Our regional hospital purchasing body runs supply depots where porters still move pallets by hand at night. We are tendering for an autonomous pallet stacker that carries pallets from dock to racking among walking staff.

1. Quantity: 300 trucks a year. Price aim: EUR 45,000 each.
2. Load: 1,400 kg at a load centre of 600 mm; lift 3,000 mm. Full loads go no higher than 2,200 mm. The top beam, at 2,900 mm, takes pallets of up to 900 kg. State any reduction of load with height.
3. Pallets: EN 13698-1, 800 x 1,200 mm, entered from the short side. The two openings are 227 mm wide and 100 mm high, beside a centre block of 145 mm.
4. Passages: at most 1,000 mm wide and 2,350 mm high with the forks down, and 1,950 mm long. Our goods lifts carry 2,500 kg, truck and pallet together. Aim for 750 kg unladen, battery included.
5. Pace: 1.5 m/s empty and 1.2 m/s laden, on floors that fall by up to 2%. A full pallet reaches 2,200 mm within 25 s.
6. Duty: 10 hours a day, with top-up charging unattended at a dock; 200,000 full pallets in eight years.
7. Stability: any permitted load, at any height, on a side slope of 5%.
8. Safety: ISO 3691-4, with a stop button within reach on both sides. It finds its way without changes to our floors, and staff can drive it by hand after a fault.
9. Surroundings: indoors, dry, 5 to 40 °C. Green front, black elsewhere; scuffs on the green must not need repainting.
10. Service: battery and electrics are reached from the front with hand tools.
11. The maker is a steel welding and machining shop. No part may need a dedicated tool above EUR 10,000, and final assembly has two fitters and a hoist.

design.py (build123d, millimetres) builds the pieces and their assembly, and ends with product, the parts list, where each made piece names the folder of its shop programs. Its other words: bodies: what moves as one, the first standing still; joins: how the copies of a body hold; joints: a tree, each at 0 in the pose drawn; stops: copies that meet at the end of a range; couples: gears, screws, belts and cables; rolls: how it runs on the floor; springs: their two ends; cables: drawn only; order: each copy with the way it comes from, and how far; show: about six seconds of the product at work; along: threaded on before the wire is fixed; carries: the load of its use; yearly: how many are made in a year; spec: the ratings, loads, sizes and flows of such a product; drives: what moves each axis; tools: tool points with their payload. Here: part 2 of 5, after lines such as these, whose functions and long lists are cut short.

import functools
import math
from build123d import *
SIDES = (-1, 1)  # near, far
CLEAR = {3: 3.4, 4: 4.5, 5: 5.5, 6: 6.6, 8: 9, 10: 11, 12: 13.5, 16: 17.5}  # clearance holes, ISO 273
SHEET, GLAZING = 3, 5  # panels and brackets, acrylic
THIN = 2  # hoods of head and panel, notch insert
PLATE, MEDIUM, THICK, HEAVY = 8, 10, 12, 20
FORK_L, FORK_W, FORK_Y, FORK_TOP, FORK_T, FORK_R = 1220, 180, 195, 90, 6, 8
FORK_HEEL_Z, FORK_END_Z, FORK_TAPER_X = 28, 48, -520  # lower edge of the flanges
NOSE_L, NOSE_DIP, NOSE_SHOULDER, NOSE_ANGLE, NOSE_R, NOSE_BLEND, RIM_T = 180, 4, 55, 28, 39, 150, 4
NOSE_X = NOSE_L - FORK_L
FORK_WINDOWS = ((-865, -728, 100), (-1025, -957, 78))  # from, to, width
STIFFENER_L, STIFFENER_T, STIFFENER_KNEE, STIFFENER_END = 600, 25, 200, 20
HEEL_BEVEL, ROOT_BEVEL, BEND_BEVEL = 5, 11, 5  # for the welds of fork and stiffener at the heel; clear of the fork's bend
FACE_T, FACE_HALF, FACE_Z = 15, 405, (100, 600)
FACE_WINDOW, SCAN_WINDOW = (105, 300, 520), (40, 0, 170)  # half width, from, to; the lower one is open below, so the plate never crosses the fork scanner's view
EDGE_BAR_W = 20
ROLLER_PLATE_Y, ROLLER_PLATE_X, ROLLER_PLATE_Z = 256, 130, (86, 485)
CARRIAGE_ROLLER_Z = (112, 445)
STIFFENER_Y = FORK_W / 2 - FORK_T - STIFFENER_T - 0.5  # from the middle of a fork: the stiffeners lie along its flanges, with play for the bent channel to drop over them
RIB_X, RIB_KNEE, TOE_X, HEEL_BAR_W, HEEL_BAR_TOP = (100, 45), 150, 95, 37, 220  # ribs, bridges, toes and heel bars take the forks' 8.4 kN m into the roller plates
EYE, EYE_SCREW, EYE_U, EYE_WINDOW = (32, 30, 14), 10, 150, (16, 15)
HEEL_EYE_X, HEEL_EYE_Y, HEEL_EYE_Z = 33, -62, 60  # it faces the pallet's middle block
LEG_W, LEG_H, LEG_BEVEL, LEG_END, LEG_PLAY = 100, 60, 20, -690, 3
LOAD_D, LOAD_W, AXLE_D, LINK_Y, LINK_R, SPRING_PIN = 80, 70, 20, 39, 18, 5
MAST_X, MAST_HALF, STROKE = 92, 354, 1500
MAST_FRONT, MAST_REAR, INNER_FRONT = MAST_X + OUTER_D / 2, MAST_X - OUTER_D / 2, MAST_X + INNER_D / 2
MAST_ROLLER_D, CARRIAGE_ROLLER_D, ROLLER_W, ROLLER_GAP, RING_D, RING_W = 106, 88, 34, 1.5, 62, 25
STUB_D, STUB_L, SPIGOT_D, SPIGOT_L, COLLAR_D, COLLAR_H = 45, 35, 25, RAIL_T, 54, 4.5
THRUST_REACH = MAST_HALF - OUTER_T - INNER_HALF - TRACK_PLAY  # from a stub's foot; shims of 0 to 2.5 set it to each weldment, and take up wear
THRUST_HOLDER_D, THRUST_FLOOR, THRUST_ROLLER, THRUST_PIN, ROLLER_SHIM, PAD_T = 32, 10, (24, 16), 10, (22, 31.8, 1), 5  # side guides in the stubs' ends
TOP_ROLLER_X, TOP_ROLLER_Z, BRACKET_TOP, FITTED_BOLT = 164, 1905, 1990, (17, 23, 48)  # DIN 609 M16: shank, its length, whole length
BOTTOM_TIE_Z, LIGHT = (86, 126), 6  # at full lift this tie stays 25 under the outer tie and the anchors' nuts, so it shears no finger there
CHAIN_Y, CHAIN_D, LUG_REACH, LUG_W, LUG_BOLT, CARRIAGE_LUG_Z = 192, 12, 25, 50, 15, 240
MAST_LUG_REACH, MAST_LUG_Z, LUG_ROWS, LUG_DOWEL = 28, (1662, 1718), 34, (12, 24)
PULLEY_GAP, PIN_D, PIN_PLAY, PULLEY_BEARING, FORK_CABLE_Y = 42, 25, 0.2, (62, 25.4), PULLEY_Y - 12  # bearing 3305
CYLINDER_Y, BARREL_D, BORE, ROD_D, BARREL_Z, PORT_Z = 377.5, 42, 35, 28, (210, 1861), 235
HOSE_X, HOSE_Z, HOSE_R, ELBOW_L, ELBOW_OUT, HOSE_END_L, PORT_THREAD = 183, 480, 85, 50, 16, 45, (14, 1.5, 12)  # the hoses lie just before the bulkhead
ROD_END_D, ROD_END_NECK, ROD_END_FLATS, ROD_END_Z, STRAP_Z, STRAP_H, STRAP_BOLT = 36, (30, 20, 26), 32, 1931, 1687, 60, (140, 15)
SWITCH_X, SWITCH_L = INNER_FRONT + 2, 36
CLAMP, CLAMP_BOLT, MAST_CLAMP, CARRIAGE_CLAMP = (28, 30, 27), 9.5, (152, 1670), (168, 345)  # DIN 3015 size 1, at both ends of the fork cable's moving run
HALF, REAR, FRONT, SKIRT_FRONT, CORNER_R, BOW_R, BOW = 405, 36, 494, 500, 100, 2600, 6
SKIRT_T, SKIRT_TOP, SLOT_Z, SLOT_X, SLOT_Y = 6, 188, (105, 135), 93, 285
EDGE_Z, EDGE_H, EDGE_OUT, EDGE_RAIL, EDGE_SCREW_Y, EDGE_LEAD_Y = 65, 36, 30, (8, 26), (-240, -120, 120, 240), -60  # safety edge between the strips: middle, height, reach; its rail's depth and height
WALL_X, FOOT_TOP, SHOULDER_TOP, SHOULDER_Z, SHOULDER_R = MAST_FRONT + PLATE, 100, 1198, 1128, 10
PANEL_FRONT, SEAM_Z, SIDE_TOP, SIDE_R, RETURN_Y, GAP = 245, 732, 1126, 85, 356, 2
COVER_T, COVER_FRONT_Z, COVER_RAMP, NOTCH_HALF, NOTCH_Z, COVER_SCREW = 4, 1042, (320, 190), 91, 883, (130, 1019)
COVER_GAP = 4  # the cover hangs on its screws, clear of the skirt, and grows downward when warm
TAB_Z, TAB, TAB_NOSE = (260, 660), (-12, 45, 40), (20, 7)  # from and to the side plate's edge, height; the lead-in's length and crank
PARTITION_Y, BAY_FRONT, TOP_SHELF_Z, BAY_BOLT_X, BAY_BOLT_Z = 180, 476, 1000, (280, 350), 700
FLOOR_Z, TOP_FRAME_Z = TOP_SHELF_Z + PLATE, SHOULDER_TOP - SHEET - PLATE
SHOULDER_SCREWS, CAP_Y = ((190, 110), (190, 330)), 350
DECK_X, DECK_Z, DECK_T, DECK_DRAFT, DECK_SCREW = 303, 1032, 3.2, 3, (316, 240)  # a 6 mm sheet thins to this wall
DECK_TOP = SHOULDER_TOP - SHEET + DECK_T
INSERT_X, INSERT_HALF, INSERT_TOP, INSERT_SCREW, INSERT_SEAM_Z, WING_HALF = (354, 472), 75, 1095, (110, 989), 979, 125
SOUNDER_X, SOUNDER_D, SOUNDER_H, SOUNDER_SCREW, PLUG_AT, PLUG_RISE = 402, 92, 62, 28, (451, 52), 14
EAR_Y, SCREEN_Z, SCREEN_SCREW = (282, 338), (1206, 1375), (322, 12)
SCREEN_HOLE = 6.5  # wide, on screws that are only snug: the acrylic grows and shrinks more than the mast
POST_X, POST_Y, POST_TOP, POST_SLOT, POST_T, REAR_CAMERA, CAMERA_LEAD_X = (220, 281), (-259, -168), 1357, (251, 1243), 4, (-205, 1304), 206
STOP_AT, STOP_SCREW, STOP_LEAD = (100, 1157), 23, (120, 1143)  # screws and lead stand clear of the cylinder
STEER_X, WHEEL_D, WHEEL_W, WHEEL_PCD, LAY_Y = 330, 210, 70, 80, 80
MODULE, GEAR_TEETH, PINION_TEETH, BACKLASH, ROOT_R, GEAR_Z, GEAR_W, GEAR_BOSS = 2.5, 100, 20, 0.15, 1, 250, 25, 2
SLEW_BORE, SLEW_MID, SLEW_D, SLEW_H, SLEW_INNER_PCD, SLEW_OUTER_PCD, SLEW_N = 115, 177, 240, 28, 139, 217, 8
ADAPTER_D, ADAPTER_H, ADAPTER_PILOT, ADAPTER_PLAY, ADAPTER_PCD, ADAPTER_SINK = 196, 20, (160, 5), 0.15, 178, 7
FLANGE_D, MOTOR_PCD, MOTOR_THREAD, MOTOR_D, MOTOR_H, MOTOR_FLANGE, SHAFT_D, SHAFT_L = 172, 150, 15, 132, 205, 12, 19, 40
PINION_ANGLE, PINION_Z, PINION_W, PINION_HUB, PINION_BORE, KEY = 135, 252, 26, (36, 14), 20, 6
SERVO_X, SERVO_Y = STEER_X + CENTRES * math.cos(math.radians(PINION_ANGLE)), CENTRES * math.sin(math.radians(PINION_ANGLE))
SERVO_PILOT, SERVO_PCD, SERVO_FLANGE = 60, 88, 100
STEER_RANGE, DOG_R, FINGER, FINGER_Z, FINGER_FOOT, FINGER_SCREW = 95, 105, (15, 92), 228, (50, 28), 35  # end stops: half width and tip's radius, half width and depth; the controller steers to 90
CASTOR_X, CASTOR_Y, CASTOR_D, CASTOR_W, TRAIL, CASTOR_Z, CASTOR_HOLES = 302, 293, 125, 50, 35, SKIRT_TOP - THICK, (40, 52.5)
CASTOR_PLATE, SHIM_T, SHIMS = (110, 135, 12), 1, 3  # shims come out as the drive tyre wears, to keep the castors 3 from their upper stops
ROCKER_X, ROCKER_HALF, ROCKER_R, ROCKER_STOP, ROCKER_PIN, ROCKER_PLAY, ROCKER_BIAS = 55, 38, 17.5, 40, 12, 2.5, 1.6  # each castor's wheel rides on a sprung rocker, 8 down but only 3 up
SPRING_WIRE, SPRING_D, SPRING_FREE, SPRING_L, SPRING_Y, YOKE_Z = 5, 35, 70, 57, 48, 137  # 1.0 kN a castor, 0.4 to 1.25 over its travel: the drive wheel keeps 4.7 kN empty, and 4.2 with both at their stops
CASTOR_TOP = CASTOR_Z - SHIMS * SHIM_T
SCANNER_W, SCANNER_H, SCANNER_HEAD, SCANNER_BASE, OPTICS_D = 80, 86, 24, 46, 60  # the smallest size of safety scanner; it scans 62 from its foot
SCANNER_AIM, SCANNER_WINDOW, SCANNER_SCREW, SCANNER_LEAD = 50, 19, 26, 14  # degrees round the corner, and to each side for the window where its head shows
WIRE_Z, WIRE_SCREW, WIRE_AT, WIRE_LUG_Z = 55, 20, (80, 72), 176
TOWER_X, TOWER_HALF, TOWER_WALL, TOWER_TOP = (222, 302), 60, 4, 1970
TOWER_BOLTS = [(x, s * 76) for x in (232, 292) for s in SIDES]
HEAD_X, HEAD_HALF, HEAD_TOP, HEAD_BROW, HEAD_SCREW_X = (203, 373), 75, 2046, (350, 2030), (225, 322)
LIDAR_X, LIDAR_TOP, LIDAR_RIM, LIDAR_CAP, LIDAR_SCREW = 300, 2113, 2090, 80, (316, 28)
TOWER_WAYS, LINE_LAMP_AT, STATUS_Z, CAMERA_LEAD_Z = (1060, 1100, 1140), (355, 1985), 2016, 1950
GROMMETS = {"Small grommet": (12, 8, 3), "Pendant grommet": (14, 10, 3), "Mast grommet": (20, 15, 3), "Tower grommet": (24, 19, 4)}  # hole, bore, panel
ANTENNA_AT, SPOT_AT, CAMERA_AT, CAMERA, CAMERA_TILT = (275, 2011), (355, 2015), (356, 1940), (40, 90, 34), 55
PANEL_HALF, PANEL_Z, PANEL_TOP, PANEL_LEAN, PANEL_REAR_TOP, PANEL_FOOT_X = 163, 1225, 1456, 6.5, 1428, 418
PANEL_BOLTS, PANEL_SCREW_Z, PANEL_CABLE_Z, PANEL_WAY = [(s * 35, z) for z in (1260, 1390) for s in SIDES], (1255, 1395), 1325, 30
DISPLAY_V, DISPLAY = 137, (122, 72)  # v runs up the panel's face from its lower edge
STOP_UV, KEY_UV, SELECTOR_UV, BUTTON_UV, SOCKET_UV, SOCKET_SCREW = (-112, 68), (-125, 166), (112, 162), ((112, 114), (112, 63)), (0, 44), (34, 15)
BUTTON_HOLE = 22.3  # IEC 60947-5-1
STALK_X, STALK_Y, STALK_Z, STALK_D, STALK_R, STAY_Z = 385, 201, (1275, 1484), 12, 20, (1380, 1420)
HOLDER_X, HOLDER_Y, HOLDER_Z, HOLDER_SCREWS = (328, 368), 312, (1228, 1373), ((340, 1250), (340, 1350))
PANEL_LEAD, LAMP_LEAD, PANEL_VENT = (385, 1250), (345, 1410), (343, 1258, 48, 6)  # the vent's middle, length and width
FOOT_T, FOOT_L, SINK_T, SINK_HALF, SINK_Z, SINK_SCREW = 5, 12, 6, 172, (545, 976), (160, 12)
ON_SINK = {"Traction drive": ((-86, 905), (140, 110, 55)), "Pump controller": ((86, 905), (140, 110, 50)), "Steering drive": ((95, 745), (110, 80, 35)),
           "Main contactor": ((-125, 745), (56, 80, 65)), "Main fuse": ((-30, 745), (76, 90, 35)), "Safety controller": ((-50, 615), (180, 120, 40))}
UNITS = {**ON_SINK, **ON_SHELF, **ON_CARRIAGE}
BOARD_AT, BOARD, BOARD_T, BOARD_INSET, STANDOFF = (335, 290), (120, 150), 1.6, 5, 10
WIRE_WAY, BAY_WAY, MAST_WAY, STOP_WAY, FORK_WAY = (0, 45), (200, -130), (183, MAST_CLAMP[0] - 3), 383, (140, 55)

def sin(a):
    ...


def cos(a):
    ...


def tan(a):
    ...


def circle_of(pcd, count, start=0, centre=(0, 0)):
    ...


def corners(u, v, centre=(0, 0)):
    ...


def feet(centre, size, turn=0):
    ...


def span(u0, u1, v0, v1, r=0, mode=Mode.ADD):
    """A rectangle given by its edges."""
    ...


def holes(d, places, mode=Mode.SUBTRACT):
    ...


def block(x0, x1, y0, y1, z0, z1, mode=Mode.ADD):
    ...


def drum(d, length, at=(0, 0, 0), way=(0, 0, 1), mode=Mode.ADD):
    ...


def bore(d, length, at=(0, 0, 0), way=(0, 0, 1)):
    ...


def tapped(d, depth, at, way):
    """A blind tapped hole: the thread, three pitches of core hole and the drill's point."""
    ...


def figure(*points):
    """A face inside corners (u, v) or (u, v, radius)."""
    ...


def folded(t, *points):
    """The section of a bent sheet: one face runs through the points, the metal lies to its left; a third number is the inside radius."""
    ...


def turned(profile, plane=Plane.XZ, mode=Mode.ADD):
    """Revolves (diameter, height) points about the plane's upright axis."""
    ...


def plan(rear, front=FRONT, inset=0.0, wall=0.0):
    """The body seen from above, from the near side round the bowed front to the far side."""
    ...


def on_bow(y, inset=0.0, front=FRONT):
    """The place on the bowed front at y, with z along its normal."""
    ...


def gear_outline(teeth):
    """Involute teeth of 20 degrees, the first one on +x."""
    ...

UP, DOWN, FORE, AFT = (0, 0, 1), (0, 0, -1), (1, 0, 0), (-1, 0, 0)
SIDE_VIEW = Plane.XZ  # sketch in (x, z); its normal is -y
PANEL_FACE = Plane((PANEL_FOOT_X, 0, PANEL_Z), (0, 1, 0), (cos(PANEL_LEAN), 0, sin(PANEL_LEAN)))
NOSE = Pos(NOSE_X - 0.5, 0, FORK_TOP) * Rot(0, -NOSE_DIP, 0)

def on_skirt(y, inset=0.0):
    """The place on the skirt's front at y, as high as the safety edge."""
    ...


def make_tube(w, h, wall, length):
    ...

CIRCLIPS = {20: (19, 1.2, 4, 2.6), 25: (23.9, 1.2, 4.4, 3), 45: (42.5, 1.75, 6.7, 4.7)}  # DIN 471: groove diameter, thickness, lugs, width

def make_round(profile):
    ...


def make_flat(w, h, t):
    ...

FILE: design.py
# ---- Carriage and forks

def make_face_plate():
    outer, notch, under = FORK_Y + FORK_W / 2, LEG_W / 2 + LEG_PLAY, FORK_TOP - FORK_T
    half = [(FORK_Y - notch, FORK_HEEL_Z), (FORK_Y - notch, under, 4), (FORK_Y + notch, under, 4), (FORK_Y + notch, FORK_HEEL_Z), (outer + 8, FORK_HEEL_Z),
            (outer + 8, FACE_Z[0], 15), (FACE_HALF, FACE_Z[0], 3), (FACE_HALF, FACE_Z[1], 3)]
    with BuildPart() as face:
        with BuildSketch():
            add(figure(*half, *[(-p[0], *p[1:]) for p in half[::-1]]))
            for w, z0, z1 in (FACE_WINDOW, SCAN_WINDOW):
                span(-w, w, z0, z1, r=15, mode=Mode.SUBTRACT)
            holes(16, [(HEEL_EYE_Y, HEEL_EYE_Z + EYE[2] / 2)])
            holes(8, [(s * FORK_WAY[0], FORK_WAY[1]) for s in SIDES])  # open to the legs' notches: the tip sensors' leads are laid in from there
            holes(5, feet(*UNITS["Fork junction box"]))
            holes(6, [CLAMP_SCREWS[1]])
        extrude(amount=FACE_T)
    return face.part


def make_edge_bar():
    return make_flat(THICK, EDGE_BAR_W, FACE_Z[1] - FACE_Z[0] - 6)


def make_roller_plate():
    z0, z1 = ROLLER_PLATE_Z
    with BuildPart() as plate:
        with BuildSketch():
            add(figure((FACE_T, z0), (ROLLER_PLATE_X, z0, 35), (ROLLER_PLATE_X, z1, 35), (FACE_T, z1)))
            holes(SPIGOT_D, [(MAST_X, z) for z in CARRIAGE_ROLLER_Z])
        extrude(amount=HEAVY)
    return plate.part


def make_wire_lug():
    x, y = WIRE_AT
    with BuildPart() as lug:
        with BuildSketch():
            add(figure((FACE_T, y - 15), (x + 12, y - 15, 10), (x + 12, y + 15, 10), (FACE_T, y + 15)))
            holes(4, [WIRE_AT])
        extrude(amount=PLATE)
    return lug.part


def make_eye_bracket():
    with BuildPart() as bracket:
        with BuildSketch():
            span(FACE_T, HEEL_EYE_X + 20, HEEL_EYE_Y - EYE[1] / 2, HEEL_EYE_Y + EYE[1] / 2)
            holes(4, [(HEEL_EYE_X, HEEL_EYE_Y + s * EYE_SCREW) for s in SIDES])
        extrude(amount=PLATE)
    return bracket.part


def make_carriage_rib():  # in line with a fork's inner stiffener
    with BuildPart() as rib:
        with BuildSketch():
            add(figure((FACE_T, FORK_HEEL_Z), (RIB_X[0], FORK_HEEL_Z, 30), (RIB_X[0], RIB_KNEE, 100), (RIB_X[1], ROLLER_PLATE_Z[1], 10), (FACE_T, ROLLER_PLATE_Z[1])))
        extrude(amount=HEAVY)
    return rib.part


BRIDGE_Y = FORK_Y - STIFFENER_Y, ROLLER_PLATE_Y - HEAVY


def make_heel_bridge():  # over a leg, from rib to roller plate, in line with the fork's top: so the middle of the fork pulls its share
    return make_flat(TOE_X - FACE_T, BRIDGE_Y[1] - BRIDGE_Y[0], FACE_T)


def make_carriage_toe():  # carries the roller plate down beside the leg
    with BuildPart() as toe:
        with BuildSketch():
            add(figure((FACE_T, FORK_HEEL_Z), (TOE_X, FORK_HEEL_Z, 30), (TOE_X, ROLLER_PLATE_Z[0]), (FACE_T, ROLLER_PLATE_Z[0])))
        extrude(amount=PLATE)
    return toe.part


def make_heel_bar():  # behind a fork's outer flange and stiffener
    return make_flat(FACE_T, HEEL_BAR_W, HEEL_BAR_TOP - FORK_HEEL_Z)


def make_fork(bevel=HEEL_BEVEL):  # its heel is welded right through, on the stiffeners as backing and from both sides between them; the seam sees 105 MPa at most with a rated pallet
    w = FORK_W / 2
    with BuildPart() as fork:
        extrude(Plane.YZ * folded(FORK_T, (w, FORK_HEEL_Z), (w, FORK_TOP, FORK_R), (-w, FORK_TOP, FORK_R), (-w, FORK_HEEL_Z)), NOSE_X, FORE)
        extrude(SIDE_VIEW * figure((FORK_TAPER_X, FORK_HEEL_Z), (NOSE_X, FORK_END_Z), (NOSE_X, FORK_HEEL_Z)), w, both=True, mode=Mode.SUBTRACT)
        if bevel:
            extrude(SIDE_VIEW * figure((0, FORK_TOP), (-bevel, FORK_TOP), (0, FORK_TOP - bevel)), w, both=True, mode=Mode.SUBTRACT)
        with BuildSketch(Plane.XY.offset(FORK_TOP)):
            for x0, x1, wide in FORK_WINDOWS:
                span(x0, x1, -wide / 2, wide / 2, r=8)
        extrude(amount=-FORK_T, mode=Mode.SUBTRACT)
    return fork.part


def nose_line(inset, root, wall=0):
    """The nose seen from above, from the far flange round the tip to the near one."""
    w = FORK_W / 2 - inset
    shoulder = -NOSE_SHOULDER + inset * tan(NOSE_ANGLE / 2)
    return (root, w), (shoulder, w, NOSE_BLEND - inset - wall), (shoulder - w / tan(NOSE_ANGLE), 0, NOSE_R - inset - wall), (shoulder, -w, NOSE_BLEND - inset - wall), (root, -w)


def make_nose_plate():
    with BuildPart() as nose:
        with BuildSketch():
            add(figure(*nose_line(RIM_T / 2, 0)))
            holes(4, [(-EYE_U, s * EYE_SCREW) for s in SIDES])
        extrude(amount=-FORK_T)
    return nose.part


def make_nose_rim():
    centre, half = nose_line(0, 0)[2][0] + NOSE_R / sin(NOSE_ANGLE), EYE_WINDOW[0] / 2  # of the tip's round
    with BuildPart() as rim:
        extrude(Pos(0, 0, -FORK_T) * folded(RIM_T, *nose_line(0, 0, RIM_T)), -FORK_TOP)
        add(NOSE.inverse() * Solid.make_box(NOSE_L + 10, FORK_W + 10, FORK_TOP, Plane((-FORK_L - 10, -FORK_W / 2 - 5, FORK_END_Z))), mode=Mode.INTERSECT)
        notch = figure((centre, 0), *[(centre - 2 * (NOSE_R - RIM_T), 2 * s * half) for s in SIDES])  # the sensor looks out here
        extrude(Pos(0, 0, -FORK_T) * notch, -EYE_WINDOW[1], mode=Mode.SUBTRACT)
    return rim.part


def stiffener_outline():
    under = FORK_TOP - FORK_T
    return figure((0, FORK_HEEL_Z), (0, under), (-STIFFENER_L, under), (-STIFFENER_L, under - STIFFENER_END), (-STIFFENER_KNEE, FORK_HEEL_Z))


def make_fork_stiffener():  # K-welded to the face plate while both its sides are free, and ground flush where the fork then lies on it
    with BuildPart() as bar:
        with BuildSketch():
            add(stiffener_outline())
        extrude(amount=STIFFENER_T)
        chamfer(bar.edges().filter_by(Axis.X).group_by(Axis.Y)[-1], BEND_BEVEL)
        for z, way in ((0, 1), (STIFFENER_T, -1)):
            extrude(SIDE_VIEW * figure((0, z), (-ROOT_BEVEL, z), (0, z + way * ROOT_BEVEL)), FORK_TOP, both=True, mode=Mode.SUBTRACT)
    return bar.part


# ---- Steering

GEAR_D, PINION_D = MODULE * (GEAR_TEETH + 2), MODULE * (PINION_TEETH + 2)
SEAT = SLEW_BORE + 0.05
GEAR_PROFILE = [(SEAT, 0), (GEAR_D, 0), (GEAR_D, GEAR_W), (FLANGE_D, GEAR_W), (FLANGE_D, GEAR_W + GEAR_BOSS), (SEAT, GEAR_W + GEAR_BOSS)]
PINION_PROFILE = [(PINION_BORE, 0), (PINION_D, 0), (PINION_D, PINION_W), (PINION_HUB[0], PINION_W), (PINION_HUB[0], PINION_W + PINION_HUB[1]), (PINION_BORE, PINION_W + PINION_HUB[1])]
ADAPTER_PROFILE = [(SEAT, -ADAPTER_PILOT[1]), (ADAPTER_PILOT[0] - 2, -ADAPTER_PILOT[1]), (ADAPTER_PILOT[0] - ADAPTER_PLAY, 1 - ADAPTER_PILOT[1]), (ADAPTER_PILOT[0] - ADAPTER_PLAY, 0), (ADAPTER_D, 0),
                   (ADAPTER_D, ADAPTER_H - 1), (ADAPTER_D - 2, ADAPTER_H), (SEAT + 2, ADAPTER_H), (SEAT, ADAPTER_H - 1)]
KEYWAY_TO, SET_SCREW_Z = PINION_BORE / 2 + 2.8, PINION_W + PINION_HUB[1] / 2  # DIN 6885
INNER_BOLTS, MOTOR_BOLTS, ADAPTER_SCREWS = circle_of(SLEW_INNER_PCD, SLEW_N), circle_of(MOTOR_PCD, 4, 180 / SLEW_N), circle_of(ADAPTER_PCD, 4)
DOG_D = 18  # the heads of two M12 screws under the gear meet the stop's finger
DOG_ANGLE = STEER_RANGE + math.degrees(math.asin((FINGER[0] + DOG_D / 2) / DOG_R))  # from the finger, which points at the axis from the near side
DOGS = [(DOG_R * cos(a), DOG_R * sin(a)) for a in (-90 + s * DOG_ANGLE - PINION_ANGLE for s in SIDES)]
FINGER_SCREWS = [(STEER_X + s * FINGER_SCREW, FINGER_Z + HEAVY / 2) for s in SIDES]


def make_steering_gear():
    with BuildPart() as gear:
        extrude(gear_outline(GEAR_TEETH), GEAR_W)
        drum(FLANGE_D, GEAR_W + GEAR_BOSS)
        fillet([e for e in gear.edges().filter_by_position(Axis.Z, GEAR_W, GEAR_W) if e.is_closed], 0.8)
        with BuildSketch():
            Circle(SEAT / 2)
            holes(CLEAR[8], INNER_BOLTS, Mode.ADD)
            holes(12, DOGS, Mode.ADD)
        extrude(amount=GEAR_W + GEAR_BOSS, mode=Mode.SUBTRACT)
    return gear.part


def make_steering_pinion():
    with BuildPart() as pinion:
        extrude(gear_outline(PINION_TEETH), PINION_W)
        drum(PINION_HUB[0], PINION_W + PINION_HUB[1])
        fillet([e for e in pinion.edges().filter_by_position(Axis.Z, PINION_W, PINION_W) if e.is_closed], 0.5)
        with BuildSketch():
            Circle(PINION_BORE / 2)
            span(0, KEYWAY_TO, -KEY / 2, KEY / 2)
        extrude(amount=PINION_W + PINION_HUB[1], mode=Mode.SUBTRACT)
        bore(6, PINION_HUB[0] / 2, (-PINION_HUB[0] / 2, 0, SET_SCREW_Z), FORE)
    return pinion.part


def make_steering_stop():  # takes 3.8 kN when the servo stalls against it
    (half, tip), (foot, deep) = FINGER, FINGER_FOOT
    side = [(foot, -PARTITION_Y), (foot, deep - PARTITION_Y, 5), (half, -DOG_R - 20, 20), (half, -tip, 3)]
    with BuildPart() as stop:
        with BuildSketch():
            add(figure(*side, *[(-p[0], *p[1:]) for p in side[::-1]]))
        extrude(amount=HEAVY)
        for s in SIDES:
            tapped(8, 20, (s * FINGER_SCREW, -PARTITION_Y, HEAVY / 2), (0, 1, 0))
    return stop.part


def make_motor_adapter():
    with BuildPart() as adapter:
        turned(ADAPTER_PROFILE)
        with Locations(*[(x, y, ADAPTER_H) for x, y in ADAPTER_SCREWS]):
            CounterBoreHole(CLEAR[6] / 2, 5.5, ADAPTER_SINK, ADAPTER_H)
        for x, y in MOTOR_BOLTS:
            tapped(8, MOTOR_THREAD, (x, y, ADAPTER_H), DOWN)
    return adapter.part


# ---- Covers

def cover_stations():
    """Places along the near half of the green cover's falling edge: plane across the wall, height of the edge."""
    line = figure(*plan(0)).outer_wire()
    path = Wire([e for e in line.edges() if e.center().X > 1])
    nearest = lambda p: min(range(601), key=lambda k: (path.position_at(k / 600) - Vector(p)).length) / 600
    a, b = nearest((COVER_RAMP[0], -HALF, 0)), nearest(on_bow(-COVER_RAMP[1]).origin)
    for k in range(13):
        f = k / 12
        way = path.tangent_at(a + (b - a) * f) * (1 if b > a else -1)
        yield Plane(path.position_at(a + (b - a) * f), (-way.Y, way.X, 0), way), SIDE_TOP + (COVER_FRONT_Z - SIDE_TOP) * f * f * (3 - 2 * f)


def make_green_cover():
    rear, r = PANEL_FRONT - SIDE_R + 35, SIDE_R + GAP
    stations = list(cover_stations())
    ramp = Solid.make_loft([(at * figure((-12, z + 0.01), (16, z + 0.01), (16, SHOULDER_TOP), (-12, SHOULDER_TOP))).outer_wire() for at, z in stations])
    with BuildPart() as cover:
        extrude(Pos(0, 0, SKIRT_TOP + COVER_GAP) * folded(COVER_T, *plan(rear, wall=COVER_T)), SIDE_TOP - SKIRT_TOP - COVER_GAP)
        extrude(SIDE_VIEW * figure((0, 0), (PANEL_FRONT + GAP, 0), (PANEL_FRONT + GAP, SIDE_TOP + GAP, r), (0, SIDE_TOP + GAP)), HALF, both=True, mode=Mode.SUBTRACT)
        add([ramp, ramp.mirror(Plane.XZ)], mode=Mode.SUBTRACT)
        reach = -stations[-1][0].origin.Y + 1
        block(FRONT - 40, FRONT + 1, -reach, reach, COVER_FRONT_Z, SHOULDER_TOP, Mode.SUBTRACT)
        extrude(Plane.YZ.offset(FRONT) * figure((-NOTCH_HALF, SIDE_TOP), (-NOTCH_HALF, NOTCH_Z, 8), (NOTCH_HALF, NOTCH_Z, 8), (NOTCH_HALF, SIDE_TOP)), 20, both=True, mode=Mode.SUBTRACT)
        for s in SIDES:
            at = on_bow(s * COVER_SCREW[0], COVER_T + 1)
            bore(CLEAR[6], COVER_T + 2, at.origin + Vector(0, 0, COVER_SCREW[1]), at.z_dir)
    return cover.part


def make_cover_tab():  # slides behind the side plate; its cranked nose finds the way from 7 mm aside
    with BuildPart() as tab:
        extrude(folded(COVER_T, (TAB[0] - TAB_NOSE[0], TAB_NOSE[1]), (TAB[0], 0, 2 * COVER_T), (TAB[1], 0)), TAB[2] / 2, both=True)
    return tab.part


DECK_FACETS = (((368, 0, SHOULDER_TOP), (0.63, 0, 0.78)), ((350, -320, SHOULDER_TOP), (0.36, -0.36, 0.86)))  # a point and the normal: front, near corner
VALLEY = (((322, 0, SHOULDER_TOP), (-0.96, 0, -0.28)), ((360, 0, 1084), (-0.23, 0, -0.97)), ((368, -176, SHOULDER_TOP), (-0.42, -0.78, -0.46)))  # rear, floor, near flank


DECK_LEDGE, LEDGE_W = ((400, -352, 1148), (0.14, 0.18, 1)), 12  # the step that falls round each corner


@functools.cache
def deck_form(grow=0.0):
    """The deck's inside, which is the forming tool; grown by the wall it is the outside."""
    inside, foot = DECK_T - grow, DECK_Z - 15
    mirrored = lambda rows: [*rows, *[((p[0], -p[1], p[2]), (n[0], -n[1], n[2])) for p, n in rows if n[1]]]
    moved = lambda p, n, by: Plane(Vector(p) + Vector(n).normalized() * by, z_dir=n)
    rim = lambda step: Pos(0, 0, foot) * figure(*plan(DECK_X - 45, FRONT, COVER_T + 0.5 + step + inside / cos(DECK_DRAFT) + (foot - DECK_Z) * tan(DECK_DRAFT)))
    creases = lambda shape: [e for e in shape.edges() if (c := e.center()).X > DECK_X - 30 and c.Y < -0.1 and c.Z > foot + 0.1 and len(pair := [f for f in shape.faces() if e in f.edges()]) == 2
                             and pair[0].normal_at(e.position_at(0.5)).get_angle(pair[1].normal_at(e.position_at(0.5))) > 2]
    with BuildPart() as valley:
        block(DECK_X, FRONT + 60, -HALF, HALF, foot, SHOULDER_TOP + 30)
        for p, n in mirrored(VALLEY):
            split(bisect_by=moved(p, n, inside), keep=Keep.BOTTOM)
        fillet([e for e in valley.edges() if e.center().X < FRONT + 59 and e.center().Z < SHOULDER_TOP + 29], 14 + inside)
    tiers = []
    for step, cuts, r in ((LEDGE_W, (((0, 0, DECK_TOP), UP), *DECK_FACETS), 16), (0, (DECK_LEDGE,), 7)):
        with BuildPart() as tier:
            extrude(rim(step), SHOULDER_TOP + 20 - foot, taper=DECK_DRAFT)
            for p, n in cuts:
                split(bisect_by=moved(p, n, -inside), keep=Keep.BOTTOM)
            block(0, SKIRT_FRONT, 0, HALF, foot, SHOULDER_TOP + 30, Mode.SUBTRACT)
            fillet(creases(tier), r - inside)
        tiers.append(tier.part)
    with BuildPart() as form:
        add(tiers)
        fillet(creases(form), 3 + inside)
        add(valley.part, mode=Mode.SUBTRACT)
        fillet(creases(form), 7 - inside)
        mirror(about=Plane.XZ)
    return form.part


def make_deck():
    with BuildPart() as deck:
        add(deck_form(DECK_T))
        block(DECK_X, FRONT, -HALF, HALF, DECK_Z, SHOULDER_TOP + 1, Mode.INTERSECT)
        add(deck_form(), mode=Mode.SUBTRACT)
        with BuildSketch(Plane.XY.offset(DECK_Z)):
            span(*DECK_NOTCH, r=DECK_NOTCH_R)
            holes(CLEAR[5], [(DECK_SCREW[0], s * DECK_SCREW[1]) for s in SIDES], Mode.ADD)
        extrude(amount=SHOULDER_TOP - DECK_Z + 1, mode=Mode.SUBTRACT)
    return deck.part


DECK_NOTCH, DECK_NOTCH_R = (INSERT_X[0] - 4, FRONT + 20, -INSERT_HALF - 3, INSERT_HALF + 3), 10


def make_shoulder(side):
    bend, front = SHOULDER_TOP - SHEET - SHOULDER_R, DECK_X - 0.5
    with BuildPart() as shoulder:
        extrude(Plane.YZ.offset(REAR) * folded(SHEET, (-0.5, SHOULDER_TOP), (-HALF, SHOULDER_TOP, SHOULDER_R), (-HALF, SHOULDER_Z)), front - REAR)
        ear = figure((REAR, SHOULDER_Z), (front, SHOULDER_Z), (front, SHOULDER_TOP), (WALL_X + 0.5, SHOULDER_TOP), (WALL_X + 0.5, bend - 2), (REAR, bend - 2, 18))
        extrude(SIDE_VIEW * ear, HALF, mode=Mode.INTERSECT)
        with BuildSketch(Plane.XY.offset(SHOULDER_TOP)):
            span(TOWER_X[0] - 1, DECK_X + 5, -TOWER_HALF - 1, 5)
            holes(CLEAR[5], [(x, -y) for x, y in SHOULDER_SCREWS], Mode.ADD)
            holes(20, [(MAST_WAY[0], -MAST_WAY[1]) if side > 0 else (CAMERA_LEAD_X, REAR_CAMERA[0])], Mode.ADD)  # cable way
        extrude(amount=-SHEET, mode=Mode.SUBTRACT)
        for d, x, z in (*[(CLEAR[4], STOP_AT[0] + s * STOP_SCREW, STOP_AT[1]) for s in SIDES], (8.5, *STOP_LEAD)):
            bore(d, SHEET, (x, -HALF, z), (0, 1, 0))
        if side > 0:
            mirror(about=Plane.XZ, mode=Mode.REPLACE)
    return shoulder.part


def make_near_shoulder():
    return make_shoulder(-1)


def make_far_shoulder():
    return make_shoulder(1)


def make_shoulder_cap():
    with BuildPart() as cap:
        with BuildSketch():
            add(figure((HALF - SHEET, SHOULDER_Z), (HALF - SHEET, SHOULDER_TOP - SHEET, SHOULDER_R), (CAP_Y, SHOULDER_TOP - SHEET), (CAP_Y, SHOULDER_Z + 30), (HALF - 20, SHOULDER_Z)))
        extrude(amount=SHEET)
    return cap.part

def make_camera_post():
    (x0, x1), (y0, y1) = POST_X, POST_Y
    with BuildPart() as post:
        extrude(Pos(0, 0, SHOULDER_TOP) * folded(POST_T, (x1, y1), (x0, y1, POST_T), (x0, y0)), POST_TOP - SHOULDER_TOP)
        extrude(SIDE_VIEW * figure((0, 0), (x1, 0), (x1, POST_TOP, 42), (0, POST_TOP)), HALF, mode=Mode.INTERSECT)
        extrude(Plane.YZ * figure((0, 0), (0, POST_TOP), (y0, POST_TOP, 35), (y0, 0)), FRONT, mode=Mode.INTERSECT)
        block(0, POST_SLOT[0], y1 - 2 * POST_T - 2, 0, 0, POST_SLOT[1], Mode.SUBTRACT)
        bore(CLEAR[6], POST_T, (x0, *REAR_CAMERA), FORE)
    return post.part


def make_mast_screen():
    with BuildPart() as screen:
        with BuildSketch():
            span(-EAR_Y[1], EAR_Y[1], *SCREEN_Z, r=6)
            holes(SCREEN_HOLE, SCREEN_SCREWS)
        extrude(amount=GLAZING)
    return screen.part


def make_insert():
    x0, x1 = INSERT_X
    section = folded(THIN, (FRONT - 7, NOTCH_Z + 6), (x1, NOTCH_Z + 6, THIN), (x1, INSERT_TOP, 4), (x0, INSERT_TOP, 4), (x0, FLOOR_Z))
    with BuildPart() as insert:
        extrude(SIDE_VIEW * section, INSERT_HALF - THIN, both=True)
        with BuildSketch(Plane.YZ.offset(x1)):  # wings close the notch behind the cover, and take the screws
            span(-WING_HALF, WING_HALF, NOTCH_Z + 20, TOP_SHELF_Z - 1, r=6)
        extrude(amount=-THIN)
        with BuildSketch(Plane.YZ.offset(x1)):  # the seam across its face is a slit, which the wings bridge
            span(-INSERT_HALF, INSERT_HALF, INSERT_SEAM_Z - GAP / 2, INSERT_SEAM_Z + GAP / 2)
        extrude(amount=-THIN, mode=Mode.SUBTRACT)
        for at in INSERT_SCREWS:
            bore(CLEAR[6], THIN, (x1, *at), AFT)
        for x, y, d in (*[(SOUNDER_X, s * SOUNDER_SCREW, CLEAR[4]) for s in SIDES], (SOUNDER_X, 0, 9), (*PLUG_AT, 16.5)):
            bore(d, THIN, (x, y, INSERT_TOP), DOWN)
    return insert.part


def make_insert_cheek():
    with BuildPart() as cheek:
        with BuildSketch():
            add(figure((INSERT_X[0], FLOOR_Z + 20), (INSERT_X[1], FLOOR_Z + 20), (INSERT_X[1], INSERT_TOP, 4 + THIN), (INSERT_X[0], INSERT_TOP, 4 + THIN)))
        extrude(amount=THIN)
    return cheek.part


# ---- Tower, head and panel

def make_tower_tube():
    foot, x = FLOOR_Z + MEDIUM, (TOWER_X[1] - TOWER_X[0]) / 2
    with BuildPart() as tube:
        add(make_tube(2 * x, 2 * TOWER_HALF, TOWER_WALL, TOWER_TOP - foot))
        for y, z in PANEL_BOLTS:
            bore(4, TOWER_WALL, (x, y, z - foot), AFT)
        for d, z in ((PANEL_WAY, PANEL_CABLE_Z), (GROMMETS["Tower grommet"][0], CAMERA_LEAD_Z)):  # cable ways
            bore(d, TOWER_WALL, (x, 0, z - foot), AFT)
        for z in TOWER_WAYS:
            bore(GROMMETS["Tower grommet"][0], 2 * TOWER_HALF, (0, -TOWER_HALF, z - foot), (0, 1, 0))
    return tube.part


def make_tower_foot():
    with BuildPart() as foot:
        with BuildSketch():
            span(TOWER_X[0] - 10, TOWER_X[1] + 10, -TOWER_HALF - 30, TOWER_HALF + 30, r=8)
            span(TOWER_X[0] + 12, TOWER_X[1] - 12, -45, 45, r=10, mode=Mode.SUBTRACT)
            holes(CLEAR[8], TOWER_BOLTS)
        extrude(amount=MEDIUM)
    return foot.part


def make_head_plate():
    with BuildPart() as plate:
        with BuildSketch():
            span(HEAD_X[0] + THIN + 1.5, HEAD_X[1] - THIN - 0.5, 0.2 - HEAD_HALF, HEAD_HALF - 0.2)
            span(TOWER_X[0] + 6, TOWER_X[0] + 34, -48, 48, r=8, mode=Mode.SUBTRACT)
            holes(CLEAR[5], [(LIDAR_SCREW[0], s * LIDAR_SCREW[1]) for s in SIDES])
        extrude(amount=PLATE)
        for s in SIDES:
            for x in HEAD_SCREW_X:
                tapped(4, 10, (x, s * (HEAD_HALF - 0.2), PLATE / 2), (0, -s, 0))
    return plate.part


def head_line(wall=0):
    r = 6 - wall
    return (HEAD_X[1], TOWER_TOP), (HEAD_X[1], HEAD_BROW[1], r), (HEAD_BROW[0], HEAD_TOP, r), (HEAD_X[0] + 6, HEAD_TOP, r), (HEAD_X[0], TOWER_TOP)


def make_head_hood():
    with BuildPart() as hood:
        extrude(SIDE_VIEW * folded(THIN, *head_line(THIN)), HEAD_HALF, both=True)
        with BuildSketch(Plane.XY.offset(HEAD_TOP + 1)):
            with Locations((LIDAR_X, 0)):
                Circle(LIDAR_CAP / 2 + 1)
        extrude(amount=-THIN - 1, mode=Mode.SUBTRACT)
        bore(6, THIN, (HEAD_X[1], 0, STATUS_Z), AFT)
    return hood.part


HEAD_STUDS, STUD_L = ([ANTENNA_AT, LINE_LAMP_AT], [ANTENNA_AT, LINE_LAMP_AT, SPOT_AT]), 10  # near, far; the studs are hollow, for the leads


def make_head_side(side):
    with BuildPart() as plate:
        with BuildSketch():
            add(figure((HEAD_X[1], TOWER_TOP - 4, 3), *head_line()[1:-1], (HEAD_X[0] - 0.3, TOWER_TOP - 4, 3)))
            holes(CLEAR[4], [(x, TOWER_TOP + PLATE / 2) for x in HEAD_SCREW_X])
            holes(CLEAR[6], HEAD_STUDS[side > 0])
        extrude(amount=SHEET)
    return plate.part


def make_near_head_side():
    return make_head_side(-1)


def make_far_head_side():
    return make_head_side(1)


def make_camera_bracket():
    w, (x, z) = CAMERA[1] / 2 + SHEET + 0.1, CAMERA_AT
    with BuildPart() as bracket:
        extrude(Plane.YZ.offset(x) * folded(SHEET, (w, z - 12), (w, TOWER_TOP, SHEET), (-w, TOWER_TOP, SHEET), (-w, z - 12)), 12, both=True)
        extrude(SIDE_VIEW * figure((x - 12, TOWER_TOP), (x - 12, z - 12, 12), (x + 12, z - 12, 12), (x + 12, TOWER_TOP)), w, both=True, mode=Mode.INTERSECT)
        bore(CLEAR[5], 2 * w, (x, -w, z), (0, 1, 0))
    return bracket.part


def panel_line(wall=0):
    brow = PANEL_FOOT_X - (PANEL_TOP - PANEL_Z) * tan(PANEL_LEAN)
    return (TOWER_X[1] + 0.5, PANEL_Z), (PANEL_FOOT_X, PANEL_Z, 10 - wall), (brow, PANEL_TOP, 10 - wall), (TOWER_X[1] + 0.5, PANEL_REAR_TOP)


def make_panel_hood():
    with BuildPart() as hood:
        extrude(SIDE_VIEW * folded(THIN, *panel_line(THIN)), PANEL_HALF, both=True)
        with BuildSketch(PANEL_FACE):
            span(-DISPLAY[0] / 2 + 3, DISPLAY[0] / 2 - 3, DISPLAY_V - DISPLAY[1] / 2 + 3, DISPLAY_V + DISPLAY[1] / 2 - 3)
            holes(BUTTON_HOLE, [STOP_UV, KEY_UV, SELECTOR_UV, *BUTTON_UV, SOCKET_UV], Mode.ADD)
            holes(CLEAR[4], corners(*SOCKET_SCREW, SOCKET_UV), Mode.ADD)
        extrude(amount=-THIN, mode=Mode.SUBTRACT)
    return hood.part


def make_panel_side(side):
    with BuildPart() as plate:
        with BuildSketch():
            add(figure(*panel_line()))
            holes(CLEAR[4], [(TOWER_X[1] + MEDIUM / 2 + 1, z) for z in PANEL_SCREW_Z])
            if side > 0:
                holes(3, HOLDER_SCREWS)
                holes(14, [PANEL_LEAD])
                holes(12, [LAMP_LEAD])
            else:
                with Locations(PANEL_VENT[:2]):
                    SlotOverall(*PANEL_VENT[2:], rotation=90, mode=Mode.SUBTRACT)
        extrude(amount=SHEET)
    return plate.part


def make_near_panel_side():
    return make_panel_side(-1)


def make_far_panel_side():
    return make_panel_side(1)


def make_panel_back():
    with BuildPart() as back:
        with BuildSketch():
            span(0.2 - PANEL_HALF, PANEL_HALF - 0.2, PANEL_Z + THIN + 0.5, PANEL_REAR_TOP - THIN - 1)
            holes(CLEAR[4], PANEL_BOLTS)
            holes(PANEL_WAY, [(0, PANEL_CABLE_Z)])
        extrude(amount=MEDIUM)
        for s in SIDES:
            for z in PANEL_SCREW_Z:
                tapped(4, 10, (s * (PANEL_HALF - 0.2), z, MEDIUM / 2 + 1), (-s, 0, 0))
    return back.part


STALK_REACH, STALK_RISE, STALK_THREAD, LAMP_BOSS = STALK_Y - PANEL_HALF - SHEET, STALK_Z[1] - STALK_Z[0], 22, 12


def make_lamp_stalk():
    with BuildPart() as stalk:
        with BuildLine(Plane.YZ):
            FilletPolyline((0, 0), (STALK_REACH, 0), (STALK_REACH, STALK_RISE), radius=STALK_R)
        with BuildSketch(Plane.XZ):
            Circle(STALK_D / 2)
        sweep()
    return stalk.part


def make_stalk_stay():
    return make_flat(STALK_REACH - STALK_D / 2, STAY_Z[1] - STAY_Z[0], LIGHT)


def make_card_holder():
    y = PANEL_HALF + SHEET
    with BuildPart() as holder:
        extrude(Pos(0, 0, HOLDER_Z[0]) * folded(GLAZING, (HOLDER_X[0], y), (HOLDER_X[1], y, 10), (HOLDER_X[1], HOLDER_Y)), HOLDER_Z[1] - HOLDER_Z[0])
        for x, z in HOLDER_SCREWS:
            bore(CLEAR[3], GLAZING, (x, y, z), (0, 1, 0))
    return holder.part


# ---- Electrics

def make_electronics_plate():
    with BuildPart() as plate:
        with BuildSketch():
            span(-SINK_HALF, SINK_HALF, *SINK_Z, r=8)
            holes(CLEAR[6], SINK_SCREWS)
            holes(5, [p for unit in ON_SINK.values() for p in feet(*unit)])
        extrude(amount=SINK_T)
    return plate.part


def make_control_board():
    with BuildPart() as board:
        with BuildSketch():
            Rectangle(*BOARD)
            holes(3.2, BOARD_HOLES)
        extrude(amount=BOARD_T)
    return board.part


SINK_SCREWS = [(s * SINK_SCREW[0], z) for s in SIDES for z in (SINK_Z[0] + SINK_SCREW[1], SINK_Z[1] - SINK_SCREW[1])]
SCREEN_SCREWS = [(s * SCREEN_SCREW[0], z) for s in SIDES for z in (SCREEN_Z[0] + SCREEN_SCREW[1], SCREEN_Z[1] - SCREEN_SCREW[1])]
SLEW_SCREWS = circle_of(SLEW_OUTER_PCD, SLEW_N, 180 / SLEW_N, (STEER_X, 0))
TOOLING_HOLES = [(x, s * (PARTITION_Y - 15)) for x in (WALL_X + 15, BAY_FRONT - 15) for s in SIDES]
SERVO_SCREWS = circle_of(SERVO_PCD, 4, 0, (SERVO_X, SERVO_Y))
SCANNER_SCREWS = [(0, s * SCANNER_SCREW) for s in SIDES]
CLAMP_SCREWS = [(y - CLAMP_BOLT, z) for y, z in (MAST_CLAMP, CARRIAGE_CLAMP)]
INSERT_SCREWS = [(s * INSERT_SCREW[0], INSERT_SCREW[1]) for s in SIDES]
LUG_MIDDLES = [(s * CHAIN_Y, sum(MAST_LUG_Z) / 2) for s in SIDES]
LUG_BOLTS = [p for middle in LUG_MIDDLES for p in corners(LUG_BOLT, LUG_ROWS / 2, middle)]
BOARD_HOLES = corners(BOARD[0] / 2 - BOARD_INSET, BOARD[1] / 2 - BOARD_INSET)
BOARD_SCREWS = [(BOARD_AT[0] + x, BOARD_AT[1] + y) for x, y in BOARD_HOLES]


# ---- Bought parts, to their catalogue sizes

HEADS = {"ISO4762": {3: (5.5, 3), 4: (7, 4), 5: (8.5, 5), 6: (10, 6), 8: (13, 8), 10: (16, 10), 12: (18, 12)}, "ISO7380": {3: (5.7, 1.65), 4: (7.6, 2.2), 5: (9.5, 2.75), 6: (10.5, 3.3)},
         "ISO4017": {8: (13, 5.3), 10: (16, 6.4), 12: (18, 7.5)}, "ISO10642": {4: (8.96, 2.48), 8: (17.92, 4.96)}}
# Screws in metal go in with medium thread locker. The lug bolts are of class 10.9, tightened to 35 kN: their joint would open at 6 times the rated pull.
SCREWS = {"Castor bolt": ("ISO4017", 10, 25), "Wheel bolt": ("ISO4017", 10, 20), "Bay bolt": ("ISO4017", 10, 25), "Lug bolt": ("ISO4762", 10, 35), "Rod bolt": ("ISO4017", 12, 40),
          "Strap bolt": ("ISO4017", 8, 12), "Slewing ring screw": ("ISO4762", 8, 40), "Gearbox screw": ("ISO4762", 8, 70), "Motor screw": ("ISO4762", 8, 25),
          "Brake screw": ("ISO4762", 6, 60), "Encoder screw": ("ISO4762", 3, 8), "Servo screw": ("ISO4762", 6, 20), "Scanner screw": ("ISO4762", 5, 20), "Sensor screw": ("ISO4762", 4, 20),
          "Draw-wire screw": ("ISO4762", 6, 50), "Plate screw": ("ISO4762", 6, 12), "Unit screw": ("ISO4762", 5, 10), "Board screw": ("ISO7380", 3, 6), "Tower bolt": ("ISO4762", 8, 20),
          "Lidar screw": ("ISO4762", 5, 16), "Hood screw": ("ISO7380", 4, 10), "Camera screw": ("ISO4762", 5, 10), "Panel bolt": ("ISO4762", 4, 14), "Socket screw": ("ISO7380", 4, 8),
          "Holder screw": ("ISO7380", 3, 8), "Side screw": ("ISO10642", 4, 12), "Shoulder screw": ("ISO7380", 5, 10), "Deck screw": ("ISO7380", 5, 10), "Screen screw": ("ISO7380", 5, 12),
          "Insert screw": ("ISO4762", 6, 12), "Sounder screw": ("ISO7380", 4, 10), "Stop screw": ("ISO7380", 4, 12), "Post screw": ("ISO7380", 6, 12), "Cover screw": ("ISO7380", 6, 16),
          "Contact screw": ("ISO4762", 5, 16), "Clamp screw": ("ISO4762", 6, 35), "Contact plate screw": ("ISO10642", 4, 12), "Foot bolt": ("ISO4017", 10, 20), "Pump screw": ("ISO4762", 6, 20),
          "Adapter screw": ("ISO4762", 6, 25), "Steering dog": ("ISO4762", 12, 20), "Finger screw": ("ISO10642", 8, 25), "Edge screw": ("ISO4762", 5, 12), "Connector screw": ("ISO4762", 6, 50)}


def hexagon(flats, z0, z1, mode=Mode.ADD):
    extrude(Pos(0, 0, z0) * figure(*circle_of(flats / cos(30), 6)), z1 - z0, mode=mode)


@functools.cache
def make_screw(kind, d, length):
    wide, high = HEADS[kind][d]
    tip = [(0, -length), (d * 0.85, -length), (d, d * 0.075 - length)]
    head = {"ISO4762": [(d, 0), (wide, 0), (wide, high * 0.9), (wide * 0.9, high)], "ISO7380": [(d, 0), (wide, 0), (wide, high * 0.15), (wide * 0.78, high * 0.7), (wide * 0.5, high)],
            "ISO4017": [(d, 0)], "ISO10642": [(d, -high), (wide, 0)]}[kind]
    with BuildPart() as screw:
        turned([*tip, *head, (0, head[-1][1])])
        if kind == "ISO4017":
            hexagon(wide, 0, high)
        else:
            hexagon(d * (0.8 if kind == "ISO4762" else 0.62), head[-1][1] - high * 0.55, head[-1][1], Mode.SUBTRACT)
    return screw.part


def screws(name, places):
    return [place * make_screw(*SCREWS[name]) for place in places]


def make_fitted_bolt():
    shank, grip, length = FITTED_BOLT
    with BuildPart() as bolt:
        turned([(0, -length), (13.6, -length), (16, 1.2 - length), (16, -grip), (shank - 0.02, 0.5 - grip), (shank - 0.02, 0), (0, 0)])
        hexagon(24, 0, 10)
    return bolt.part


def make_nut(d, flats, high):
    with BuildPart() as nut:
        hexagon(flats, 0, high)
        bore(d, high)
    return nut.part


def make_ring(inside, outside, high):
    return make_round([(inside, 0), (outside, 0), (outside, high), (inside, high)])


def make_circlip(size):
    floor, t, lug, width = CIRCLIPS[size]
    with BuildPart() as ring:
        with BuildSketch():
            holes(floor + 1.6 * width, [(0, 0.2 * width)], Mode.ADD)
            span(-6, 6, -floor, -0.3 * floor)
            Circle(floor / 2 + lug, mode=Mode.INTERSECT)
            Circle(floor / 2, mode=Mode.SUBTRACT)
            span(-1.8, 1.8, -size, 0, mode=Mode.SUBTRACT)
            holes(2, [(s * 3.9, -math.sqrt((floor / 2 + lug / 2) ** 2 - 3.9**2)) for s in SIDES])
        extrude(amount=t)
    return ring.part


def make_grommet(name):
    hole, way, t = GROMMETS[name]
    rim = hole * 1.25
    return make_round([(way, 2), (rim - 2, 2), (rim, 1), (rim, 0), (hole, 0), (hole, -t), (hole + 1.2, -t), (hole - 1, -t - 2), (way, -t - 2)])


def make_roller_inner():
    return make_round([(STUB_D, 0), (RING_D, 0), (RING_D, 6), (70, 6), (70, RING_W - 6), (RING_D, RING_W - 6), (RING_D, RING_W), (STUB_D, RING_W)])


def make_roller_outer(d):
    race, d0 = COLLAR_H - ROLLER_GAP + 5.95, RING_D + 0.1
    return make_round([(d0, 0), (d - 4, 0), (d, 2), (d, ROLLER_W - 2), (d - 4, ROLLER_W), (d0, ROLLER_W), (d0, race + RING_W - 11.9), (70.1, race + RING_W - 11.9), (70.1, race), (d0, race)])


THRUST_Z = THRUST_REACH - THRUST_ROLLER[0] / 2


def make_thrust_holder():
    (d, w), foot = THRUST_ROLLER, THRUST_FLOOR + ROLLER_SHIM[2]
    with BuildPart() as holder:
        turned([(0, foot), (THRUST_HOLDER_D - 1, foot), (THRUST_HOLDER_D, foot + 0.5), (THRUST_HOLDER_D, STUB_L), (0, STUB_L)])
        block(-w / 2 - 0.05, w / 2 + 0.05, -d / 2 - 0.5, d / 2 + 0.5, THRUST_Z - d / 2 - 0.5, STUB_L, Mode.SUBTRACT)
        drum(THRUST_PIN, w + 2, (-w / 2 - 1, 0, THRUST_Z), FORE)
    return holder.part


def make_thrust_roller():
    d, w = THRUST_ROLLER
    half = [(THRUST_PIN + 0.1, w / 2), (d - 1, w / 2), (d, w / 2 - 0.5)]
    return make_round([*[(a, -z) for a, z in half], *half[::-1]])


def make_pulley_bearing(outer):
    d, w = PULLEY_BEARING
    if outer:
        return make_round([(38.1, 0), (d, 0), (d, w), (38.1, w), (38.1, w - 4.95), (48.1, w - 4.95), (48.1, 4.95), (38.1, 4.95)])
    return make_round([(PIN_D, 0), (38, 0), (38, 5), (48, 5), (48, w - 5), (38, w - 5), (38, w), (PIN_D, w)])


def make_load_roller():
    w = LOAD_W / 2
    return make_round([(47.1, -w), (LOAD_D - 6, -w), (LOAD_D, 3 - w), (LOAD_D, w - 3), (LOAD_D - 6, w), (47.1, w), (47.1, w - 14.05), (40, w - 14.05), (40, 14.05 - w), (47.1, 14.05 - w)])


def make_load_roller_bearings():  # two 6204 on a spacer sleeve, as one piece
    w = LOAD_W / 2
    half = [(AXLE_D, LINK_Y), (28, LINK_Y), (28, w), (47, w), (47, w - 14), (28, w - 14)]
    return make_round([*[(d, -z) for d, z in half], *half[::-1]])


CASTOR_AXLE = Plane((-TRAIL, 0, CASTOR_D / 2), (1, 0, 0), (0, 0, 1))
SPRING_SEATS, SPRING_BORE = [(-TRAIL, s * SPRING_Y, YOKE_Z - SPRING_L) for s in SIDES], SPRING_D - 2 * SPRING_WIRE


def make_castor_plate():
    top, t = CASTOR_TOP, CASTOR_PLATE[2]
    with BuildPart() as plate:
        with BuildSketch(Plane.XY.offset(top)):
            RectangleRounded(*CASTOR_PLATE[:2], 10)
            holes(10, corners(*CASTOR_HOLES))
        extrude(amount=-t)
        turned([(0, top - t), (50, top - t), (50, top - 20), (70, top - 20), (70, top - 28), (0, top - 28)])
    return plate.part


def make_castor_fork():
    top, z, inside, nose = CASTOR_TOP - CASTOR_PLATE[2] - 0.1, CASTOR_D / 2, ROCKER_HALF + 1, ROCKER_X + ROCKER_R
    with BuildPart() as fork:
        extrude(SIDE_VIEW * figure((0, z - ROCKER_R, 15), (nose, z - ROCKER_R, ROCKER_R), (nose, z + ROCKER_R, 30), (28, YOKE_Z), (0, YOKE_Z)), inside + PLATE, both=True)
        block(0, nose, -inside, inside, 0, YOKE_Z, Mode.SUBTRACT)
        with BuildSketch(Plane.XY.offset(YOKE_Z)):
            span(-TRAIL - 20, 40, -SPRING_Y - 20, SPRING_Y + 20, r=20)
        extrude(amount=THICK)
        drum(96, top - YOKE_Z, (0, 0, YOKE_Z))
        drum(AXLE_D, 2 * inside, (ROCKER_X, -inside, z), (0, 1, 0))
        for s, (x, y, _) in zip(SIDES, SPRING_SEATS):
            drum(ROCKER_PIN, PLATE, (ROCKER_X - ROCKER_STOP, s * inside, z), (0, -s, 0))
            drum(SPRING_BORE - 1, 6, (x, y, YOKE_Z), DOWN)
        turned([(0, top), (50.1, top), (50.1, CASTOR_TOP - 19.95), (70.1, CASTOR_TOP - 19.95), (70.1, CASTOR_TOP - 28.05), (0, CASTOR_TOP - 28.05)], mode=Mode.SUBTRACT)
    return fork.part


def make_castor_rocker():
    z, inside, tube = CASTOR_D / 2, CASTOR_W / 2 + 5.05, ROCKER_HALF + 0.95
    with BuildPart() as rocker:
        with BuildSketch(SIDE_VIEW):
            with Locations(((ROCKER_X - TRAIL) / 2, z)):
                SlotCenterToCenter(ROCKER_X + TRAIL, 2 * ROCKER_R)
            holes(ROCKER_PIN + 2 * ROCKER_PLAY, [(ROCKER_X - ROCKER_STOP * cos(ROCKER_BIAS), z + ROCKER_STOP * sin(ROCKER_BIAS))])
        extrude(amount=ROCKER_HALF, both=True)
        block(-CASTOR_D, CASTOR_D, -inside, inside, 0, YOKE_Z, Mode.SUBTRACT)
        drum(2 * ROCKER_R - 3, 2 * tube, (ROCKER_X, -tube, z), (0, 1, 0))
        bore(AXLE_D + 0.1, 2 * tube, (ROCKER_X, -tube, z), (0, 1, 0))
        drum(AXLE_D, 2 * SPRING_Y, (-TRAIL, -SPRING_Y, z), (0, 1, 0))
        for seat in SPRING_SEATS:
            drum(SPRING_D, MEDIUM, seat, DOWN)
            drum(SPRING_BORE - 1, 6, seat)
    return rocker.part


def make_castor_wheel():
    w = CASTOR_W / 2
    half = [(20.1, w + 5), (57, w + 5), (57, 5), (95, 5), (95, w), (CASTOR_D - 8, w), (CASTOR_D, w - 4)]
    with BuildPart() as wheel:
        turned([*[(d, -z) for d, z in half], *half[::-1]], CASTOR_AXLE)
    return wheel.part


def make_scanner(housing):
    """Hangs from z = 0 and faces +x: the light head with its lamps, and the dark housing with the optics."""
    r = SCANNER_W / 2
    top, low, nose = (-SCANNER_HEAD, -SCANNER_BASE, OPTICS_D / 2 + 2) if housing else (0, -SCANNER_HEAD, r)
    with BuildPart() as scanner:
        with BuildSketch(Plane.XY.offset(top)):
            add(figure((0, -r), (0, r), (-r, r, 8), (-r, -r, 8)))
            Circle(nose)
        extrude(amount=low - top)
        if housing:
            turned([(0, low), (OPTICS_D - 8, low), (OPTICS_D, 10 - SCANNER_H), (OPTICS_D, 4 - SCANNER_H), (OPTICS_D - 8, -SCANNER_H), (0, -SCANNER_H)])
        else:
            for x, y in SCANNER_SCREWS:
                bore(5, 12, (x, y, 0), DOWN)
    return scanner.part


EDGE_THREADS = [(on_skirt(y).origin, on_skirt(y).z_dir) for y in EDGE_SCREW_Y]


def make_safety_edge(rubber):
    """Curved to the skirt's bow: the dovetailed rail, and the hollow rubber profile that is clipped over it."""
    (deep, high), r = EDGE_RAIL, EDGE_H / 2
    with BuildPart() as edge:
        with BuildSketch(Plane(on_skirt(-BOW_R * sin(BOW)).origin, (cos(BOW), -sin(BOW), 0), (-sin(BOW), -cos(BOW), 0))):
            if rubber:
                add(figure((1, -r), (EDGE_OUT, -r, r - 1), (EDGE_OUT, r, r - 1), (1, r)))
                add(figure((deep + 2, 3 - r), (EDGE_OUT - 3, 3 - r, r - 4), (EDGE_OUT - 3, r - 3, r - 4), (deep + 2, r - 3)), mode=Mode.SUBTRACT)
            add(figure((0, 1 - high / 2), (deep, -high / 2), (deep, high / 2), (0, high / 2 - 1)), mode=Mode.SUBTRACT if rubber else Mode.ADD)
        revolve(axis=Axis((SKIRT_FRONT - BOW_R, 0, 0), UP), revolution_arc=2 * BOW)
        for at, way in () if rubber else EDGE_THREADS:
            bore(5, deep + 2, at - way, way)
    return edge.part


def make_eye():
    l, w, h = EYE
    with BuildPart() as eye:
        block(-l / 2, l / 2, -w / 2, w / 2, 0, h)
        drum(8, 1, (-l / 2, 0, h / 2), AFT)
        for s in SIDES:
            bore(CLEAR[4], h, (0, s * EYE_SCREW, 0))
    return eye.part


def make_limit_switch():
    return make_round([(0, 0), (12, 0), (12, SWITCH_L), (0, SWITCH_L)])


def make_cable_clamp():  # its two halves as one piece
    l, w, h = CLAMP
    with BuildPart() as clamp:
        block(-7.5, l - 7.5, -w / 2, w / 2, 0, h)
        bore(CLEAR[6], h)
        bore(6, w, (CLAMP_BOLT, -w / 2, h / 2), (0, 1, 0))
    return clamp.part


WIRE_END_Z = WIRE_LUG_Z - 10


def make_wire_end():
    return make_round([(0, WIRE_END_Z), (8, WIRE_END_Z), (8, WIRE_LUG_Z), (4, WIRE_LUG_Z), (4, WIRE_LUG_Z + 6), (0, WIRE_LUG_Z + 6)])


def make_draw_wire():
    with BuildPart() as unit:
        block(WIRE_AT[0] - 18, MAST_FRONT, -30, 30, WIRE_Z - 28, WIRE_Z + 28)
        drum(10, 8, (WIRE_AT[0], 0, WIRE_Z + 28))
        for s in SIDES:
            bore(6, 14, (MAST_FRONT, s * WIRE_SCREW, WIRE_Z), AFT)
    return unit.part


PISTON_Z, PISTON_H, PORT_REACH = BARREL_Z[0] + 40, 40, HOSE_X - ELBOW_L - MAST_X


def make_barrel():  # a burst valve sits in the port
    z0, z1, gland = *BARREL_Z, PISTON_Z + PISTON_H + STROKE
    with BuildPart() as barrel:
        turned([(0, z0 - 18), (20, z0 - 18), (20, z0), (BARREL_D, z0), (BARREL_D, z1 - 2), (BARREL_D - 4, z1), (ROD_D + 0.1, z1), (ROD_D + 0.1, gland), (BORE, gland), (BORE, PISTON_Z), (0, PISTON_Z)])
        drum(22, PORT_REACH, (0, 0, PORT_Z), FORE)
        bore(6, PORT_REACH + 3, (-3, 0, PORT_Z), FORE)
        bore(PORT_THREAD[0], PORT_THREAD[2] + 2, (PORT_REACH, 0, PORT_Z), AFT)
        bore(6, PISTON_Z - PORT_Z, (0, 0, PORT_Z))
        bore(10, 20, (0, 0, z0 - 18))
    return barrel.part


def make_piston_rod():
    return make_round([(0, PISTON_Z), (BORE - 0.1, PISTON_Z), (BORE - 0.1, PISTON_Z + PISTON_H), (ROD_D, PISTON_Z + PISTON_H), (ROD_D, ROD_END_Z), (16, ROD_END_Z), (16, ROD_END_Z + 19), (0, ROD_END_Z + 19)])


def make_port_elbow():  # eye, sleeve and hollow bolt as one piece; head and hose nut lie before the bulkhead, where a spanner reaches them
    d, _, deep = PORT_THREAD
    with BuildPart() as elbow:
        turned([(0, -deep), (d, -deep), (d, 0), (19, 0), (19, ELBOW_L - 8), (26, ELBOW_L - 8), (26, ELBOW_L + 8), (0, ELBOW_L + 8)])
        hexagon(19, ELBOW_L + 8, ELBOW_L + 14)
        drum(d, ELBOW_OUT + 10, (0, 0, ELBOW_L), (0, 1, 0))
        bore(6, ELBOW_L + deep + 4, (0, 0, -deep))
        bore(5, ELBOW_OUT + 10, (0, 0, ELBOW_L), (0, 1, 0))
    return elbow.part


def make_hose_end():
    with BuildPart() as end:
        hexagon(17, 0, 14)
        drum(16, HOSE_END_L)
        bore(PORT_THREAD[0], 10)
        bore(5, HOSE_END_L)
    return end.part
